Subject: Guided slide for our 50 mm cylinders

Hello,

We build assembly and press-loading stations. A bare piston rod can't carry our grippers, so we need a guided linear slide that we bolt to the frame and drive with our own pneumatic cylinder. We expect to take 600 a year. Cost to make should stay below €450, without the cylinder.

The cylinder is ISO 15552, 50 mm bore, at 6 bar, with an M16 x 1.5 rod; we can order any stroke. The tool must advance 200 mm out ahead of the frame and must not turn. It weighs up to 45 kg, with its centre up to 80 mm in front of the mounting face. At full reach this load may make the face sag 1.5 mm at most. Some stations work horizontally and some point straight down. The full load must be able to run into the forward end at 150 mm/s without extra shock absorbers. Fitters must be able to shorten the forward travel.

With the cylinder fitted and the tool back, we have 540 mm of length, 240 mm of width and 80 mm of height. One fitter lifts the slide, so please keep it under 13 kg without the cylinder.

The stations run indoors in oil mist and fine chips. We want 5 million double strokes without routine greasing.

These interfaces are fixed:
- Frame: four M12 screws from above or M16 from below, 55.5 mm along by 81 mm across, with two 6 mm dowels midway, 81 mm apart.
- Tool: four M10 threads on 81 x 46 mm, and two 6 mm dowels 96 mm apart.
- Optional absorber brackets on top: pairs of M8 threads, 35.5 mm apart.

Regards,
Station Engineering

## Design

**What the load does at full reach**

1. The cylinder gives π/4 × 50² × 0.6 = 1,178 N out. With its 20 mm rod it gives 990 N back. The guide must carry everything else: 441 N of payload, 80 mm ahead of the tool face. Five million double strokes of 0.4 m make 2,000 km.

**Where the guide goes around the cylinder**

2. The guides lie beside the cylinder. A size 20 profile rail with its carriage stands about 30 mm high. Stacked on a 65 mm cylinder head it needs 95 mm, and we have 80. Two shafts, 145 mm apart in the cylinder's own plane, fit in a body 72 mm high and 216 mm wide, and they stop the tool turning.

3. The body stays still and the shafts travel with the tool plate, so the tool moves out clear of the frame.

4. The cylinder sits in a notch, 88 mm wide and 84 mm deep. A 50 mm cylinder is 106 mm long plus its stroke. On the rear face of a plain 200 mm body, the total would be 35 + 3 + 200 + 106 + 205 = 549 mm, over the limit; the 3 mm is the gap between plate and body. In the notch the cylinder ends ahead of the shaft tails, and the slide is 489 mm long. The legs beside the notch still give the bushes the full 200 mm.

**Shafts and bushes**

5. The shafts are 25 mm. The bush centres are 122.5 mm apart, and the front one is 277 mm behind the extended tool face. With 221 N per shaft, 80 mm ahead of the face, bending gives 0.78 mm of sag. Bush play of 0.04 mm adds about 0.1 mm. Shafts of 20 mm in their shorter bushes would bend 1.8 mm. Bending stress is 221 × 357 / 1,534 = 51 MPa.

6. The bushes are bought ball bushes, 25 x 40 x 58. The payload puts 221 × (357 + 122.5) / 122.5 = 865 N on each front bush, and the carriage's weight brings that to about 910 N. The static rating is 2,180 N. Even if the slide always ran at full reach, with a shock factor of 1.5, life is 100 × (3,950 / 1,365)³ = 2,400 km. Plain bushes are cheaper, but at a friction of 0.2 the four loads, 3.1 kN in all, would take about 620 N of the 990 N return pull.

7. The bushes align themselves by 0.5 degrees, so they follow the bent shaft. A wiper and a circlip close each end of the bore. The spacer between the bushes is also the grease store.

**Joining a piston rod to two shafts**

8. A rigid joint would make the rod fight the shafts over any misalignment. The rod therefore screws into a flanged coupling that floats 0.75 mm each way sideways, with 0.25 mm of end play, under a ring in the plate. Pushing, the flange bears on the pocket floor; pulling, it bears on the ring.

9. The plate's two shaft seats differ. One is 25 mm H7 and locates the plate. The other is 25.4 mm, so the second shaft finds its own place before its screw is tightened.

**Stopping 45 kg at the forward end**

10. Rubber pads in front of clamp collars land on the rear of the body. Hydraulic absorbers would take more energy, but they cost more. That the pads do at 150 mm/s isn't shown yet. Pointing down, about 51 kg brings 0.57 J, and thrust plus weight add 1,678 N × 0.5 mm = 0.84 J. Two pads rising to 3,000 N each over 0.5 mm absorb 1.5 J. That is only 6% above the 1.41 J needed, and the 0.5 mm is an estimate, still to be tested.

11. A bare bore mouth would leave the pad only its outer rim to land on. A steel strike ring, pressed in flush, raises the contact from about 450 to 1,075 mm², which gives 2.8 MPa. The ring rests on the circlip, so the wiper takes no blow.

12. The cylinder has 205 mm of stroke. When the pads land, 5 mm is left, so the pads and not the piston end the travel. At the other end, the cylinder's cushioned cap stops the plate 3 mm short of the body. On a slide that points down, the return pull of 990 N has to lift about 500 N of load and carriage.

**Making 600 a year**

- **Body:** its own aluminium 6061-T6 extrusion, with the three bores in the section. A year's bodies take 120 m plus saw cuts. Milling from solid would mean opening three 40 mm bores in every block, and the cost aim speaks against that. It is sawn, milled, honed and anodised. Honing wants one plain diameter right through, so both bushes of a shaft share a 40 mm bore.
- **Tool plate:** milled from 6061-T6 flat bar in two set-ups, then anodised.
- **Guide shafts:** cut from bought hardened, ground shafting. Only the soft core is drilled and tapped.
- **Collars, strike rings, coupling and coupling ring:** turned from free-cutting steel 11SMnPb30. The first two are blackened, the others zinc plated.
- **Spacers:** turned from aluminium tube.
- **Pads:** die-cut from 90 Shore A nitrile rubber, which stands oil.
- **Bought:** ball bushes, circlips, wipers and socket cap screws. No cables or hoses come with the slide; air lines and switches stay on the fixed cylinder.

**Putting it together**

1. Press in the rear wipers, snap in the rear circlips, and press in the strike rings.
2. From the front, push a greased bush, a filled spacer and a second bush into each bore. Close with wiper and circlip.
3. Drop the four M8 x 120 cylinder screws into the bridge. They stand out 13 mm into the notch.
4. Feed the shafts in from the rear, tapered end first.
5. Fit the coupling and its ring to the plate, then put the plate on the shafts. Hold each shaft by its tail with a face spanner and tighten its M12 screw to 40 N m, the locating shaft first.
6. Add pads and collars. Set both collars with one gauge, so that the pads share the blow, and tighten their class 12.9 screws to 15 N m.

For service, undo one shaft screw and draw that shaft out rearward. Its collar stays set, and the other shaft keeps the plate.

**Check against the brief**

- Travel 200 mm: met with a 205 mm cylinder. A stock 200 mm one gives 198 mm.
- Tool must not turn: met by two shafts 145 mm apart, but for bush play of about 0.1 degrees each way at full reach.
- 45 kg, 80 mm ahead, for 2,000 km: met by calculation, 2,400 km at the worst position.
- Sag 1.5 mm: met by calculation, about 0.9 mm.
- Landing at 150 mm/s: to be tested, over 5 million landings too. If the pads fall short they must be thicker; the shafts have 30 mm to spare behind the collars. The collars should hold about 6 kN against 3 kN.
- Shorter forward travel: met, by moving the collars forward.
- Size 540 x 240 x 80 mm: met, 489 x 216 x 72 mm.
- Mass 13 kg: met, estimated at 11.4 kg. A steel body of this shape would alone weigh about 14 kg.
- Oil mist and chips: nitrile wipers and pads; sealing to be tested.
- No routine greasing: to be tested.
- Cylinder, frame, tool and bracket interfaces: met. The cylinder has M8 screws on a 46.5 mm square, a 40 mm pilot and an M16 x 1.5 rod thread. The frame has M12 from above or M16 from below on 55.5 x 81 mm, with 6 mm dowels midway, 81 mm apart. The tool has M10 on 81 x 46 mm and 6 mm dowels 96 mm apart; the brackets have M8 pairs 35.5 mm apart.
- Cost €450 at 600 a year: not costed; pieces and assembly must be priced before release. The extruded body, cut shafting and rubber pads serve it.

These weak spots stay open. The retracted end has no adjuster but the coupling's thread. A slide that points down needs a rod lock on the cylinder to hold its load without air. Whether a cylinder with one fits the notch and the 540 mm has to be worked out. Plate and collars close on the body with full force, so the station must guard them. We have to ask the buyer to take on both lock and guards, and have no answer yet.

design.py (build123d, millimetres) builds the pieces and their assembly, and ends with product, the parts list, where each made piece names the folder of its shop programs. Its other words: bodies: what moves as one, the first standing still; joins: how the copies of a body hold; joints: a tree, each at 0 in the pose drawn; stops: copies that meet at the end of a range; order: each copy with the way it comes from, and how far; show: about six seconds of the product at work; stands: false if it is held, hung or bolted down; mounted: what a wall, door or bench holds; hosted: borne by the machine named in part_of; part_of: the larger machine; carries: the load of its use; yearly: how many are made in a year; spec: the ratings, loads, sizes and flows of such a product; tools: tool points with their payload.

FILE: design.py
"""Twin-shaft guide slide with 200 mm of travel, for an ISO 15552 air cylinder of 50 mm bore. It is sold without the cylinder."""

import math

from build123d import *


# The axis runs along x. The body's front face is x = 0, and the slide stands retracted.
LENGTH = 489
TRAVEL = 200
STAND_OFF = 3  # the coupling is set to this gap between plate and body; the cylinder's cushioned rear cap ends the return there
END_STOP = STAND_OFF + TRAVEL
OVERTRAVEL = 5  # stroke that the piston has left when the pads land, so that they take the thrust and the blow
CYLINDER_STROKE = TRAVEL + OVERTRAVEL  # a stroke of 200 serves too, with the coupling screwed 2 further out, and then gives 198
SHAFT_D = 25  # h6, hardened to 60 HRC and ground; the locating seat and the collars are H7, with 0 to 0.034 of play
SHAFT_PITCH = 145
EDGE = 0.5  # broken edges, and the mouths of holes
DRILL_POINT = 140

# Metric threads: pitch and tap drill; clearance hole and counterbore for an ISO 4762 screw
PITCH = {6: 1, 8: 1.25, 10: 1.5, 12: 1.75, 16: 2}
TAP_DRILL = {6: 5, 8: 6.8, 10: 8.5, 12: 10.2, 16: 14}
CLEARANCE = {6: 6.6, 8: 9, 12: 13.5}
COUNTERBORE = {6: 11, 8: 15, 12: 20}
RUN_OUT = 3  # pitches of drilled hole under a blind thread

# Body: an extrusion with three bores and a shallow channel over each
BODY_L, BODY_W, BODY_H = 200, 216, 72
AXIS_Z = BODY_H / 2
NOTCH_L, NOTCH_W, NOTCH_R = 84, 88, 5
BRIDGE_L = BODY_L - NOTCH_L
CHANNEL_W = 16
TOP_CHANNEL_DEPTH = 0.5  # the same in the underside
SIDE_CHANNEL_DEPTH = 1
BORE_D = 40  # H7: a push fit for the ball bushes, and the pilot for the d11 collar of the ISO 15552 cylinder
BORE_LEAD = 0.8
MOUNT_M = 12  # bolted down from above
MOUNT_FRONT, MOUNT_ALONG, MOUNT_ACROSS = 25, 55.5, 81
MOUNT_SINK = 13
UNDER_M, UNDER_DEPTH = 16, 28  # the same holes are tapped from below
DOWEL_D, DOWEL_DEPTH, DOWEL_DRILL, DOWEL_DRILLED = 6, 10, 5.8, 12  # H7, in the underside and the tool face
BRACKET_M, BRACKET_DEPTH = 8, 12  # for shock absorber brackets, one pair at each end
BRACKET_END, BRACKET_PITCH = 12, 35.5

# Cylinder seat: ISO 15552, 50 mm bore
CYLINDER_SQUARE = 46.5
CYLINDER_M = 8
CYLINDER_SCREW_L, CYLINDER_SINK = 120, 9  # the heads lie in the front face
ROD_M, ROD_PITCH, ROD_TAP_DRILL = 16, 1.5, 14.5
ROD_END = 69  # from the seat to the end of the retracted piston rod
ROD_ENGAGED = 20  # the cylinder's own rod nut locks the coupling there

# A flush ring fills each rear mouth, so that the pad lands on metal from the shaft to its rim
STRIKE_T, STRIKE_BORE = 4, 27
STRIKE_D = BORE_D + 0.07  # a press fit, down to the circlip
STRIKE_EDGE, STRIKE_LEAD = 0.3, 1

# In each shaft bore, from either mouth: circlip, wiper, ball bush, and a spacer in the middle
CLIP_T, CLIP_LUG, CLIP_B, CLIP_HOLE, CLIP_GAP = 1.75, 5.8, 3.9, 2.5, 7  # DIN 472 40 x 1.75
CLIP_GROOVE_D, CLIP_GROOVE_W = 42.5, 1.85
CLIP_DEPTH = STRIKE_T + CLIP_T  # to the groove's inner wall
WIPER_W, WIPER_LIP = 4, 0.5  # a rubber-covered steel ring, shut in between circlip and bush
WIPER_PRESS, WIPER_GRIP = 0.3, 0.5  # on the diameter: in the bore, and on the shaft
WIPER_TIP, WIPER_HEEL, WIPER_VALLEY, WIPER_VALLEY_DEPTH = 1, 2, 4, 1.5
BUSH_L, BUSH_PLAY, BUSH_CHAMFER = 58, 0.04, 0.8  # ISO 10285; its steel load plates rock 0.5 degrees in a polymer cage, and follow the bent shaft
BUSH_RING_SPAN, BUSH_RING_W, BUSH_RING_D = 43.7, 1.85, 37.5
BUSH_DEPTH = CLIP_DEPTH + WIPER_W
SPACER_D, SPACER_BORE = 39.8, 34  # its bore holds 20 g of grease, which the shaft carries into the open ends of both bushes
STACK_PLAY = 0.4  # lets the last circlip snap in at any tolerance
SPACER_L = BODY_L - 2 * (BUSH_DEPTH + BUSH_L) - STACK_PLAY

# Tool plate
PLATE_T, PLATE_W, PLATE_H = 35, 213, 70
SEAT_DEPTH = 10
FREE_SEAT_D = 25.4  # the first shaft locates the plate; the second finds its place in this seat before its screw is tightened
SHAFT_M, SHAFT_SCREW_L, SHAFT_SINK = 12, 30, 13
TOOL_M, TOOL_DEPTH, TOOL_ACROSS, TOOL_HIGH = 10, 20, 81, 46
TOOL_DOWEL_PITCH = 96
KEY_HOLE_D = 12  # lets a hexagon key into the coupling
POCKET_DEPTH, POCKET_R, POCKET_PLAY = 14, 8, 0.4  # for the coupling ring

# Shafts and their stops
SHAFT_L = LENGTH - PLATE_T + SEAT_DEPTH
SHAFT_CHAMFER = 1
SHAFT_LEAD = 2.5  # the chamfer at the plate end is this long, and leads the shaft through wipers and balls
SHAFT_THREAD = 24
SPANNER_D, SPANNER_DEPTH, SPANNER_PITCH = 5.1, 8, 14  # in the tail's soft core: a face spanner with 5 mm pins holds the shaft against its screw
COLLAR_D, COLLAR_W = 48, 15
COLLAR_M, COLLAR_SCREW_L = 6, 16
COLLAR_OFFSET, COLLAR_SEAT, COLLAR_SLIT = 18, 6, 1.6
PAD_T, PAD_BORE = 6, 24  # the pad is stretched over the shaft
PAD_X = -(BODY_L + END_STOP)  # the face that lands on the body
COLLAR_X = PAD_X - PAD_T - COLLAR_W / 2

# Rod coupling: its flange floats between the pocket's floor and the ring
FLANGE_D, FLANGE_T = 32, 6
STEM_D = 25
FLOAT, END_PLAY = 0.75, 0.25
COUPLING_L = POCKET_DEPTH + STAND_OFF + BRIDGE_L - ROD_END + ROD_ENGAGED
COUPLING_THREAD = 28
FLATS_AF, FLATS_L = 22, 16
SOCKET_AF = 8.1  # for the 8 mm key of ISO 2936; a socket to ISO 4762 is 8.025 to 8.175 when plated
SOCKET_DEPTH, SOCKET_DRILL, SOCKET_DRILLED = 8, 8.2, 11
RING_D, RING_AF, RING_T = 66, 46, 13.5
RING_BORE, RECESS_D, RECESS_DEPTH = STEM_D + 2 * FLOAT, FLANGE_D + 2 * FLOAT, FLANGE_T + END_PLAY
RING_M, RING_SCREW_L, RING_SINK, RING_PITCH = 8, 20, 11, 50

# Hole patterns: (x, y) on the body's top and underside, (y, z) on the end faces and the plate
SIDES = (-1, 1)
SHAFTS = [(side * SHAFT_PITCH / 2, 0) for side in SIDES]
BORES = [SHAFTS[0], (0, 0), SHAFTS[1]]
CYLINDER_HOLES = [(a * CYLINDER_SQUARE / 2, b * CYLINDER_SQUARE / 2) for a in SIDES for b in SIDES]
MOUNT_HOLES = [(-MOUNT_FRONT - row * MOUNT_ALONG, side * MOUNT_ACROSS / 2) for row in (0, 1) for side in SIDES]
BODY_DOWELS = [(-MOUNT_FRONT - MOUNT_ALONG / 2, side * MOUNT_ACROSS / 2) for side in SIDES]
BRACKET_HOLES = [(x, y + side * BRACKET_PITCH / 2) for x, (y, _) in zip((-BRACKET_END, BRACKET_END - BODY_L), SHAFTS) for side in SIDES]
TOOL_HOLES = [(a * TOOL_ACROSS / 2, b * TOOL_HIGH / 2) for a in SIDES for b in SIDES]
TOOL_DOWELS = [(side * TOOL_DOWEL_PITCH / 2, 0) for side in SIDES]
RING_HOLES = [(side * RING_PITCH / 2, 0) for side in SIDES]
SPANNER_HOLES = [(side * SPANNER_PITCH / 2, 0) for side in SIDES]

UP = (Align.CENTER, Align.CENTER, Align.MIN)
DOWN = (Align.CENTER, Align.CENTER, Align.MAX)


def facing(x, way):
    """A face across the axis at x that looks toward +x (way 1) or -x (way -1)."""
    return Plane((x, 0, 0), x_dir=(0, 1, 0), z_dir=(way, 0, 0))


def point_length(d):
    return d / 2 / math.tan(math.radians(DRILL_POINT / 2))


def drilled_depth(depth, pitch):
    return depth + RUN_OUT * pitch


def sunk(d, depth):
    """A flat-bottomed hole."""
    Cylinder(d / 2, depth, align=DOWN, mode=Mode.SUBTRACT)


def mouth(d, lead=EDGE):
    """The 45 degree lead-in of a hole."""
    Cone(d / 2 - lead, d / 2 + lead, 2 * lead, align=DOWN, mode=Mode.SUBTRACT)


def drilled(d, depth):
    """A blind hole that ends in the drill's point."""
    sunk(d, depth)
    with Locations((0, 0, -depth)):
        Cone(0, d / 2, point_length(d), align=DOWN, mode=Mode.SUBTRACT)


def tapped(m, depth, pitch=None, drill=None):
    """A blind thread with its run-out and lead-in."""
    drilled(drill or TAP_DRILL[m], drilled_depth(depth, pitch or PITCH[m]))
    sunk(m, depth)
    mouth(m)


def counterbored(m, sink, through, d=None):
    """A seat for a socket cap screw."""
    sunk(d or CLEARANCE[m], through)
    sunk(COUNTERBORE[m], sink)
    mouth(COUNTERBORE[m])


def dowel_hole():
    drilled(DOWEL_DRILL, DOWEL_DRILLED)
    sunk(DOWEL_D, DOWEL_DEPTH)
    mouth(DOWEL_D)


def channel(depth):
    """The section of a channel with 45 degree flanks, mirrored about the face that it lies in."""
    lip, floor = CHANNEL_W / 2, CHANNEL_W / 2 - depth
    return [(-lip, 0), (-floor, -depth), (floor, -depth), (lip, 0), (floor, depth), (-floor, depth)]


def make_body():
    with BuildPart() as body:
        with BuildSketch(Plane.YZ) as profile:
            Rectangle(BODY_W, BODY_H)
            chamfer(profile.vertices(), EDGE)
            with Locations(*[(y, side * BODY_H / 2) for y, _ in BORES for side in SIDES]):
                Polygon(*channel(TOP_CHANNEL_DEPTH), mode=Mode.SUBTRACT)
            with Locations(*[(side * BODY_W / 2, 0) for side in SIDES]):
                Polygon(*channel(SIDE_CHANNEL_DEPTH), rotation=90, mode=Mode.SUBTRACT)
            with Locations(*BORES):
                Circle(BORE_D / 2, mode=Mode.SUBTRACT)
        extrude(amount=-BODY_L)
        with BuildSketch():  # the notch takes the cylinder's head
            with Locations((-BODY_L, 0)):
                RectangleRounded(2 * NOTCH_L, NOTCH_W, NOTCH_R)
        extrude(amount=BODY_H, both=True, mode=Mode.SUBTRACT)
        with Locations(facing(0, 1), facing(-BODY_L, -1)), Locations(*SHAFTS):
            mouth(BORE_D, BORE_LEAD)
            with Locations((0, 0, CLIP_GROOVE_W - CLIP_DEPTH)):
                sunk(CLIP_GROOVE_D, CLIP_GROOVE_W)
        with Locations(facing(0, 1), facing(-BRIDGE_L, -1)):
            mouth(BORE_D, BORE_LEAD)
        with Locations(facing(0, 1)), Locations(*CYLINDER_HOLES):
            counterbored(CYLINDER_M, CYLINDER_SINK, BRIDGE_L)
        with Locations((0, 0, BODY_H / 2)):
            with Locations(*MOUNT_HOLES):
                counterbored(MOUNT_M, MOUNT_SINK, BODY_H, TAP_DRILL[UNDER_M])
            with Locations(*BRACKET_HOLES):
                tapped(BRACKET_M, BRACKET_DEPTH)
        with Locations(Plane.XY.offset(-BODY_H / 2).rotated((180, 0, 0))):
            with Locations(*MOUNT_HOLES):
                sunk(UNDER_M, UNDER_DEPTH)
                mouth(UNDER_M)
            with Locations(*BODY_DOWELS):
                dowel_hole()
    return body.part


def make_tool_plate():
    with BuildPart() as plate:
        with BuildSketch(Plane.YZ):
            Rectangle(PLATE_W, PLATE_H)
        extrude(amount=PLATE_T)
        chamfer(plate.edges().filter_by(Axis.X), EDGE)
        chamfer([edge for face in plate.faces().filter_by(Axis.X) for edge in face.edges()], EDGE)
        with BuildSketch(Plane.YZ):
            RectangleRounded(RING_D + POCKET_PLAY, RING_AF + POCKET_PLAY, POCKET_R)
        extrude(amount=POCKET_DEPTH, mode=Mode.SUBTRACT)
        chamfer(plate.faces().sort_by(Axis.X)[0].inner_wires()[0].edges(), EDGE)
        for place, d in zip(SHAFTS, (SHAFT_D, FREE_SEAT_D)):
            with Locations(facing(0, -1)), Locations(place):
                sunk(d, SEAT_DEPTH)
                mouth(d)
        with Locations(facing(PLATE_T, 1)):
            sunk(KEY_HOLE_D, PLATE_T)
            mouth(KEY_HOLE_D)
            with Locations(*SHAFTS):
                counterbored(SHAFT_M, SHAFT_SINK, PLATE_T)
            with Locations(*RING_HOLES):
                counterbored(RING_M, RING_SINK, PLATE_T)
            with Locations(*TOOL_HOLES):
                tapped(TOOL_M, TOOL_DEPTH)
            with Locations(*TOOL_DOWELS):
                dowel_hole()
    return plate.part


def make_guide_shaft():
    with BuildPart() as shaft:
        Cylinder(SHAFT_D / 2, SHAFT_L, align=DOWN)
        tail, plate_end = shaft.faces().filter_by(Axis.Z).sort_by(Axis.Z)
        chamfer(plate_end.edges(), SHAFT_CHAMFER, SHAFT_LEAD, reference=plate_end)
        chamfer(tail.edges(), SHAFT_CHAMFER)
        tapped(SHAFT_M, SHAFT_THREAD)
        with Locations(Plane((0, 0, -SHAFT_L), x_dir=(1, 0, 0), z_dir=(0, 0, -1))), Locations(*SPANNER_HOLES):
            drilled(SPANNER_D, SPANNER_DEPTH)
            mouth(SPANNER_D)
    return shaft.part


def make_stop_collar():
    """The screw lies along y, with its head toward +y."""
    with BuildPart() as collar:
        with BuildSketch():
            Circle(COLLAR_D / 2)
            Circle(SHAFT_D / 2, mode=Mode.SUBTRACT)
        extrude(amount=COLLAR_W / 2, both=True)
        chamfer(collar.edges().filter_by(GeomType.CIRCLE), EDGE)
        with Locations(Plane((COLLAR_OFFSET, 0, 0), z_dir=(0, 1, 0))):
            sunk(COLLAR_M, COLLAR_D / 2)
            Cylinder(CLEARANCE[COLLAR_M] / 2, COLLAR_SEAT, align=UP, mode=Mode.SUBTRACT)
            with Locations((0, 0, COLLAR_SEAT)):
                Cylinder(COUNTERBORE[COLLAR_M] / 2, COLLAR_D / 2, align=UP, mode=Mode.SUBTRACT)
        Box(COLLAR_D, COLLAR_SLIT, COLLAR_W, align=(Align.MIN, Align.CENTER, Align.CENTER), mode=Mode.SUBTRACT)
    return collar.part


def make_shock_pad():
    with BuildPart() as pad:
        with BuildSketch():
            Circle(COLLAR_D / 2)
            Circle(PAD_BORE / 2, mode=Mode.SUBTRACT)
        extrude(amount=PAD_T)
    return pad.part


def make_strike_ring():
    """The face that the pad lands on is z = 0."""
    with BuildPart() as ring:
        Cylinder(STRIKE_D / 2, STRIKE_T, align=DOWN)
        back, face = ring.faces().filter_by(Axis.Z).sort_by(Axis.Z)
        chamfer(back.edges(), STRIKE_EDGE, STRIKE_LEAD, reference=back)
        chamfer(face.edges(), STRIKE_EDGE)
        sunk(STRIKE_BORE, STRIKE_T)
        chamfer(ring.edges().filter_by(GeomType.CIRCLE).group_by(SortBy.RADIUS)[0], STRIKE_EDGE)
    return ring.part


def make_bush_spacer():
    with BuildPart() as spacer:
        with BuildSketch():
            Circle(SPACER_D / 2)
            Circle(SPACER_BORE / 2, mode=Mode.SUBTRACT)
        extrude(amount=SPACER_L / 2, both=True)
        chamfer(spacer.edges().filter_by(GeomType.CIRCLE), EDGE)
    return spacer.part


def make_rod_coupling():
    """The flange's face is z = 0. The far end takes the M16 x 1.5 piston rod of an ISO 15552 cylinder."""
    with BuildPart() as coupling:
        Cylinder(FLANGE_D / 2, FLANGE_T, align=DOWN)
        chamfer(coupling.edges().filter_by(GeomType.CIRCLE), EDGE)
        Cylinder(STEM_D / 2, COUPLING_L, align=DOWN)
        chamfer(coupling.edges().filter_by(GeomType.CIRCLE).sort_by(Axis.Z)[0], EDGE)
        with Locations(*[(0, side * (FLATS_AF + STEM_D) / 2, -COUPLING_L) for side in SIDES]):
            Box(STEM_D, STEM_D, FLATS_L, align=UP, mode=Mode.SUBTRACT)
        with Locations(Plane((0, 0, -COUPLING_L), z_dir=(0, 0, -1))):
            tapped(ROD_M, COUPLING_THREAD, ROD_PITCH, ROD_TAP_DRILL)
        drilled(SOCKET_DRILL, SOCKET_DRILLED)
        mouth(SOCKET_DRILL, 2 * EDGE)
        with BuildSketch():
            RegularPolygon(SOCKET_AF / 2, 6, major_radius=False)
        extrude(amount=-SOCKET_DEPTH, mode=Mode.SUBTRACT)
    return coupling.part


def make_coupling_ring():
    """The face that bears on the pocket's floor is z = 0. The flats clock it in the pocket."""
    with BuildPart() as ring:
        with BuildSketch():
            Circle(RING_D / 2)
            Rectangle(RING_D, RING_AF, mode=Mode.INTERSECT)
            Circle(RING_BORE / 2, mode=Mode.SUBTRACT)
        extrude(amount=-RING_T)
        sunk(RECESS_D, RECESS_DEPTH)
        rims = ring.edges().group_by(Axis.Z)
        chamfer(rims[0] + rims[-1], EDGE)
        with Locations(*RING_HOLES):
            sunk(RING_M, RING_T)
            mouth(RING_M)
    return ring.part


def make_ball_bush():
    with BuildPart() as bush:
        with BuildSketch():
            Circle(BORE_D / 2)
            Circle((SHAFT_D + BUSH_PLAY) / 2, mode=Mode.SUBTRACT)
        extrude(amount=BUSH_L)
        chamfer(bush.edges().filter_by(GeomType.CIRCLE), BUSH_CHAMFER)
        with BuildSketch(*[Plane.XY.offset((BUSH_L + side * (BUSH_RING_SPAN - BUSH_RING_W)) / 2) for side in SIDES]):
            Circle(BORE_D)
            Circle(BUSH_RING_D / 2, mode=Mode.SUBTRACT)
        extrude(amount=BUSH_RING_W / 2, both=True, mode=Mode.SUBTRACT)
    return bush.part


def make_circlip():
    outer = CLIP_GROOVE_D / 2
    reach, across = outer - CLIP_LUG + CLIP_HOLE, CLIP_GAP / 2 + CLIP_HOLE  # a plier hole from the ring's middle, and from the gap's
    turn = math.asin(across / reach)
    with BuildPart() as ring:
        with BuildSketch() as flat:
            Circle(outer + CLIP_B)
            with Locations((0, -0.2 * CLIP_B)):  # off centre: the ring thins toward its lugs
                Circle(outer - 0.8 * CLIP_B, mode=Mode.SUBTRACT)
            with Locations(Rot(Z=math.degrees(turn))), Locations((-CLIP_GAP / 4, -outer)):
                Rectangle(2 * CLIP_HOLE + CLIP_GAP / 2, 2 * CLIP_LUG)
            mirror(about=Plane.YZ)
            Circle(outer, mode=Mode.INTERSECT)
            Rectangle(CLIP_GAP, 2 * outer, align=(Align.CENTER, Align.MAX), mode=Mode.SUBTRACT)
            fillet(flat.vertices(), 0.2 * CLIP_B)
            with Locations(*[(side * across, -reach * math.cos(turn)) for side in SIDES]):
                Circle(CLIP_HOLE / 2, mode=Mode.SUBTRACT)
        extrude(amount=CLIP_T)
    return ring.part


def make_wiper():
    """Its back is z = 0; the lip leans outward and is drawn a little into the shaft."""
    case, lip, tip = (BORE_D + WIPER_PRESS) / 2, (SHAFT_D - WIPER_GRIP) / 2, WIPER_W + WIPER_LIP
    heel, valley, floor = lip + WIPER_HEEL, lip + WIPER_VALLEY, WIPER_W - WIPER_VALLEY_DEPTH
    with BuildPart() as wiper:
        with BuildSketch(Plane.XZ):
            Polygon((heel, 0), (case - EDGE, 0), (case, EDGE), (case, WIPER_W), (valley, WIPER_W), (valley, floor), (heel + EDGE, floor),
                    (lip + WIPER_TIP, tip), (lip, tip), (lip, WIPER_W), (heel, WIPER_TIP), align=None)
        revolve(axis=Axis.Z)
    return wiper.part


def cap_screw(m, length):
    """ISO 4762: the head bears on z = 0."""
    head, key = {6: (10, 5), 8: (13, 6), 12: (18, 10)}[m]
    with BuildPart() as screw:
        Cylinder(head / 2, m, align=UP)
        Cylinder(m / 2, length, align=DOWN)
        ends = screw.edges().filter_by(GeomType.CIRCLE).sort_by(Axis.Z)
        chamfer([ends[0], ends[-1]], 0.6)
        with BuildSketch(Plane.XY.offset(m)):
            RegularPolygon(key / 2, 6, major_radius=False)
        extrude(amount=-0.55 * m, mode=Mode.SUBTRACT)
    return screw.part


def make_shaft_screw():
    return cap_screw(SHAFT_M, SHAFT_SCREW_L)


def make_ring_screw():
    return cap_screw(RING_M, RING_SCREW_L)


def make_collar_screw():
    return cap_screw(COLLAR_M, COLLAR_SCREW_L)


def make_cylinder_screw():
    return cap_screw(CYLINDER_M, CYLINDER_SCREW_L)


def along(x, y=0, z=0, way=1):
    """Places a round piece with its z toward +x (way 1) or -x (way -1), at y and z from the slide's axis."""
    return Location((0, y, AXIS_Z + z)) * Location(facing(x, way))


def in_mouths(depth):
    """The four mouths of the shaft bores, front pair first, so far inside and looking out."""
    return [along(x - way * depth, y, 0, way) for x, way in ((0, 1), (-BODY_L, -1)) for y, _ in SHAFTS]


if __name__ == "__main__":
    shaft, collar, pad, spacer = make_guide_shaft(), make_stop_collar(), make_shock_pad(), make_bush_spacer()
    bush, circlip, wiper, strike_ring = make_ball_bush(), make_circlip(), make_wiper(), make_strike_ring()
    shaft_screw, ring_screw, collar_screw, cylinder_screw = make_shaft_screw(), make_ring_screw(), make_collar_screw(), make_cylinder_screw()
    collars = [Location(Plane((COLLAR_X, side * SHAFT_PITCH / 2, AXIS_Z), x_dir=(0, side, 0), z_dir=(side, 0, 0))) for side in SIDES]  # slits outward, screw heads up
    assembly = Compound(children=[
        Location((0, 0, AXIS_Z)) * make_body(),  # Body-1
        *[along(-BODY_L / 2, y) * spacer for y, _ in SHAFTS],  # Bush spacer
        *[place * bush for place in in_mouths(BUSH_DEPTH + BUSH_L)],  # Ball bush
        *[place * circlip for place in in_mouths(CLIP_DEPTH)],  # Circlip
        *[place * wiper for place in in_mouths(BUSH_DEPTH)],  # Wiper
        *[along(-BODY_L, y, way=-1) * strike_ring for y, _ in SHAFTS],  # Strike ring
        *[along(-CYLINDER_SINK, y, z) * cylinder_screw for y, z in CYLINDER_HOLES],  # Cylinder screw
        Location((0, 0, AXIS_Z)) * make_tool_plate(),  # Tool plate-1
        along(POCKET_DEPTH) * make_rod_coupling(),  # Rod coupling-1
        along(POCKET_DEPTH) * make_coupling_ring(),  # Coupling ring-1
        *[along(PLATE_T - RING_SINK, y) * ring_screw for y, _ in RING_HOLES],  # Ring screw
        *[along(SEAT_DEPTH, y) * shaft for y, _ in SHAFTS],  # Guide shaft
        *[along(PLATE_T - SHAFT_SINK, y) * shaft_screw for y, _ in SHAFTS],  # Shaft screw
        *[along(PAD_X, y, way=-1) * pad for y, _ in SHAFTS],  # Shock pad
        *[place * collar for place in collars],  # Stop collar
        *[place * Location((COLLAR_OFFSET, COLLAR_SEAT, 0), (-90, 0, 0)) * collar_screw for place in collars],  # Collar screw
    ])


def copies(name, *numbers):
    return [f"{name}-{n}" for n in numbers]


FRONT, REAR, ABOVE = [1, 0, 0], [-1, 0, 0], [0, 0, 1]
TOOL_POINT = [PLATE_T, 0, AXIS_Z]
PAYLOAD_KG = 45
THRUST, PULL = 1178, 990  # N, of the 50 mm cylinder at 6 bar
LANDING = 3000  # N on each collar when the payload lands downward under full thrust: 2.8 MPa on the pad, which gives about 0.5
ROD_POINT = [POCKET_DEPTH - COUPLING_L, 0, AXIS_Z]

product = {
    "name": "Twin-shaft guide slide, 200 mm travel, for a 50 mm air cylinder",
    "yearly": 600,
    "part_of": f"pneumatic linear axis with an ISO 15552 cylinder 50 x {CYLINDER_STROKE}",
    "pieces": {
        "Body": {"folder": "body", "material": "aluminium 6061-T6", "finish": "anodised aluminium"},
        "Tool plate": {"folder": "tool_plate", "material": "aluminium 6061-T6", "finish": "matt anodised aluminium"},  # etched matt in the anodising line
        "Guide shaft": {"folder": "guide_shaft", "material": "hardened shaft steel", "finish": "ground steel"},
        "Stop collar": {"folder": "stop_collar", "material": "free-cutting steel 11SMnPb30", "finish": "blackened steel"},
        "Shock pad": {"folder": "shock_pad", "material": "rubber NBR", "finish": "black rubber"},
        "Strike ring": {"folder": "strike_ring", "material": "free-cutting steel 11SMnPb30", "finish": "blackened steel"},
        "Bush spacer": {"folder": "bush_spacer", "material": "aluminium 6061-T6", "finish": "aluminium"},
        "Rod coupling": {"folder": "rod_coupling", "material": "free-cutting steel 11SMnPb30", "finish": "zinc steel"},
        "Coupling ring": {"folder": "coupling_ring", "material": "free-cutting steel 11SMnPb30", "finish": "zinc steel"},
        "Ball bush": {"bought": "self-aligning linear ball bush 25 x 40 x 58, ISO 10285, 3950 N for 100 km, 2180 N static", "material": "bearing steel", "finish": "black plastic", "grams": 115},
        "Circlip": {"bought": "bore circlip DIN 472 40 x 1.75, groove 42.5 x 1.85", "material": "spring steel", "finish": "blackened spring steel", "grams": 5},
        "Wiper": {"bought": "shaft wiper 25 x 40 x 4, NBR on a steel ring", "material": "rubber NBR", "finish": "black rubber", "grams": 8},
        "Shaft screw": {"bought": f"ISO4762 M{SHAFT_M}x{SHAFT_SCREW_L}", "finish": "blackened steel"},
        "Ring screw": {"bought": f"ISO4762 M{RING_M}x{RING_SCREW_L}", "finish": "blackened steel"},
        "Collar screw": {"bought": f"ISO4762 M{COLLAR_M}x{COLLAR_SCREW_L}", "finish": "blackened steel"},
        "Cylinder screw": {"bought": f"ISO4762 M{CYLINDER_M}x{CYLINDER_SCREW_L}", "finish": "blackened steel", "hosted": True},  # into the cylinder's head
    },
    "bodies": {
        "body": ["Body-1"],
        # The coupling swivels and floats under its ring until the piston rod is locked in it; here it is part of the carriage
        "carriage": ["Tool plate-1", "Rod coupling-1", "Coupling ring-1",
                     *[copy for name in ("Ring screw", "Guide shaft", "Shaft screw", "Shock pad", "Stop collar", "Collar screw") for copy in copies(name, 1, 2)]],
    },
    "joins": [
        *[[f"Circlip-{n}", "Body-1", "snap"] for n in (1, 2, 3, 4)],
        *[[f"Wiper-{n}", "Body-1", "press"] for n in (1, 2, 3, 4)],
        *[[f"Strike ring-{n}", "Body-1", "press"] for n in (1, 2)],
        *[[f"Shock pad-{n}", f"Guide shaft-{n}", "press"] for n in (1, 2)],  # stretched over the shaft
        *[[f"Stop collar-{n}", f"Guide shaft-{n}", "clamp"] for n in (1, 2)],
    ],
    # Plate and collars close on the body with the cylinder's full force: the machine must guard them.
    "joints": [{"name": "travel", "type": "slide", "on": "body", "moves": "carriage", "at": [0, 0, AXIS_Z], "axis": FRONT, "range": [0, END_STOP]}],
    "stops": [
        {"joint": "travel", "at": 0, "between": ["Tool plate-1", "Body-1"]},
        *[{"joint": "travel", "at": END_STOP, "between": [pad, "Body-1"]} for pad in copies("Shock pad", 1, 2)],
    ],
    # No drive, supply, sensor or cable comes with the slide: air, valve and switches belong to the user's cylinder.
    "tools": [{"on": "Tool plate-1", "at": TOOL_POINT, "payload_kg": PAYLOAD_KG}],
    "order": [
        {"put": ["Body-1"]},
        {"put": copies("Wiper", 3, 4), "from": REAR, "travel": 15},  # with a stepped mandrel that stops on the body
        {"put": copies("Circlip", 3, 4), "from": REAR, "travel": 15},
        {"put": copies("Strike ring", 1, 2), "from": REAR, "travel": 15},
        # Greased for life: bushes and spacers go in packed with lithium grease KP2K, and the wipers keep it in
        {"put": copies("Ball bush", 3, 4), "from": FRONT, "travel": BODY_L},
        {"put": copies("Bush spacer", 1, 2), "from": FRONT, "travel": 140},
        {"put": copies("Ball bush", 1, 2), "from": FRONT, "travel": 75},
        {"put": copies("Wiper", 1, 2), "from": FRONT, "travel": 15},
        {"put": copies("Circlip", 1, 2), "from": FRONT, "travel": 15},
        {"put": copies("Cylinder screw", 1, 2, 3, 4), "from": FRONT, "travel": 135},
        # The shafts go in one at a time, lead first. Either draws out the same way to be changed or greased, with its collar still set.
        {"put": ["Guide shaft-1"], "from": REAR, "travel": BODY_L + 2 * SEAT_DEPTH},
        {"put": ["Guide shaft-2"], "from": REAR, "travel": BODY_L + 2 * SEAT_DEPTH},
        {"group": "plate", "steps": [
            {"put": ["Tool plate-1"]},
            {"put": ["Rod coupling-1"], "from": REAR, "travel": 25},
            {"put": ["Coupling ring-1"], "from": REAR, "travel": 90},
            {"put": copies("Ring screw", 1, 2), "from": FRONT, "travel": 40},  # 18 N m, with threadlocker
        ]},
        {"put": ["@plate"], "from": FRONT, "travel": COUPLING_L},
        # With the plate on the body, a face spanner at the tail holds each shaft in its seat, the locating one first: 40 N m, with removable threadlocker
        {"put": ["Shaft screw-1"], "from": FRONT, "travel": 50},
        {"put": ["Shaft screw-2"], "from": FRONT, "travel": 50},
        {"put": copies("Shock pad", 1, 2), "from": REAR, "travel": 65},
        {"put": copies("Stop collar", 1, 2), "from": REAR, "travel": 60},
        {"put": copies("Collar screw", 1, 2), "from": ABOVE, "travel": 40},  # class 12.9, 15 N m, with removable threadlocker; both collars are set with one gauge
    ],
    "show": [
        {"move": {"travel": END_STOP}, "seconds": 1.5},
        {"move": {"travel": STAND_OFF}, "seconds": 1.5},
        {"move": {"travel": END_STOP}, "seconds": 1.5},
        {"move": {"travel": 0}, "seconds": 1.5},
    ],
    "carries": [{"on": ["Tool plate-1"], "newtons": round(9.81 * PAYLOAD_KG)}],
    "stands": False,
    "mounted": ["Body-1"],
    "spec": {
        "size": [LENGTH, BODY_W, BODY_H],
        "grams": 11400,
        "loads": [
            {"on": "Rod coupling-1", "newtons": THRUST, "way": FRONT, "at": ROD_POINT},
            {"on": "Rod coupling-1", "newtons": PULL, "way": REAR, "at": ROD_POINT},
            *[{"on": f"Stop collar-{n}", "newtons": LANDING, "way": REAR, "at": [PAD_X - PAD_T, y, AXIS_Z]} for n, (y, _) in enumerate(SHAFTS, 1)],
        ],
        "mates": [["Rod coupling-1", f"M{ROD_M}x{ROD_PITCH}"], ["Body-1", f"holes {CYLINDER_SQUARE}"]],
    },
}
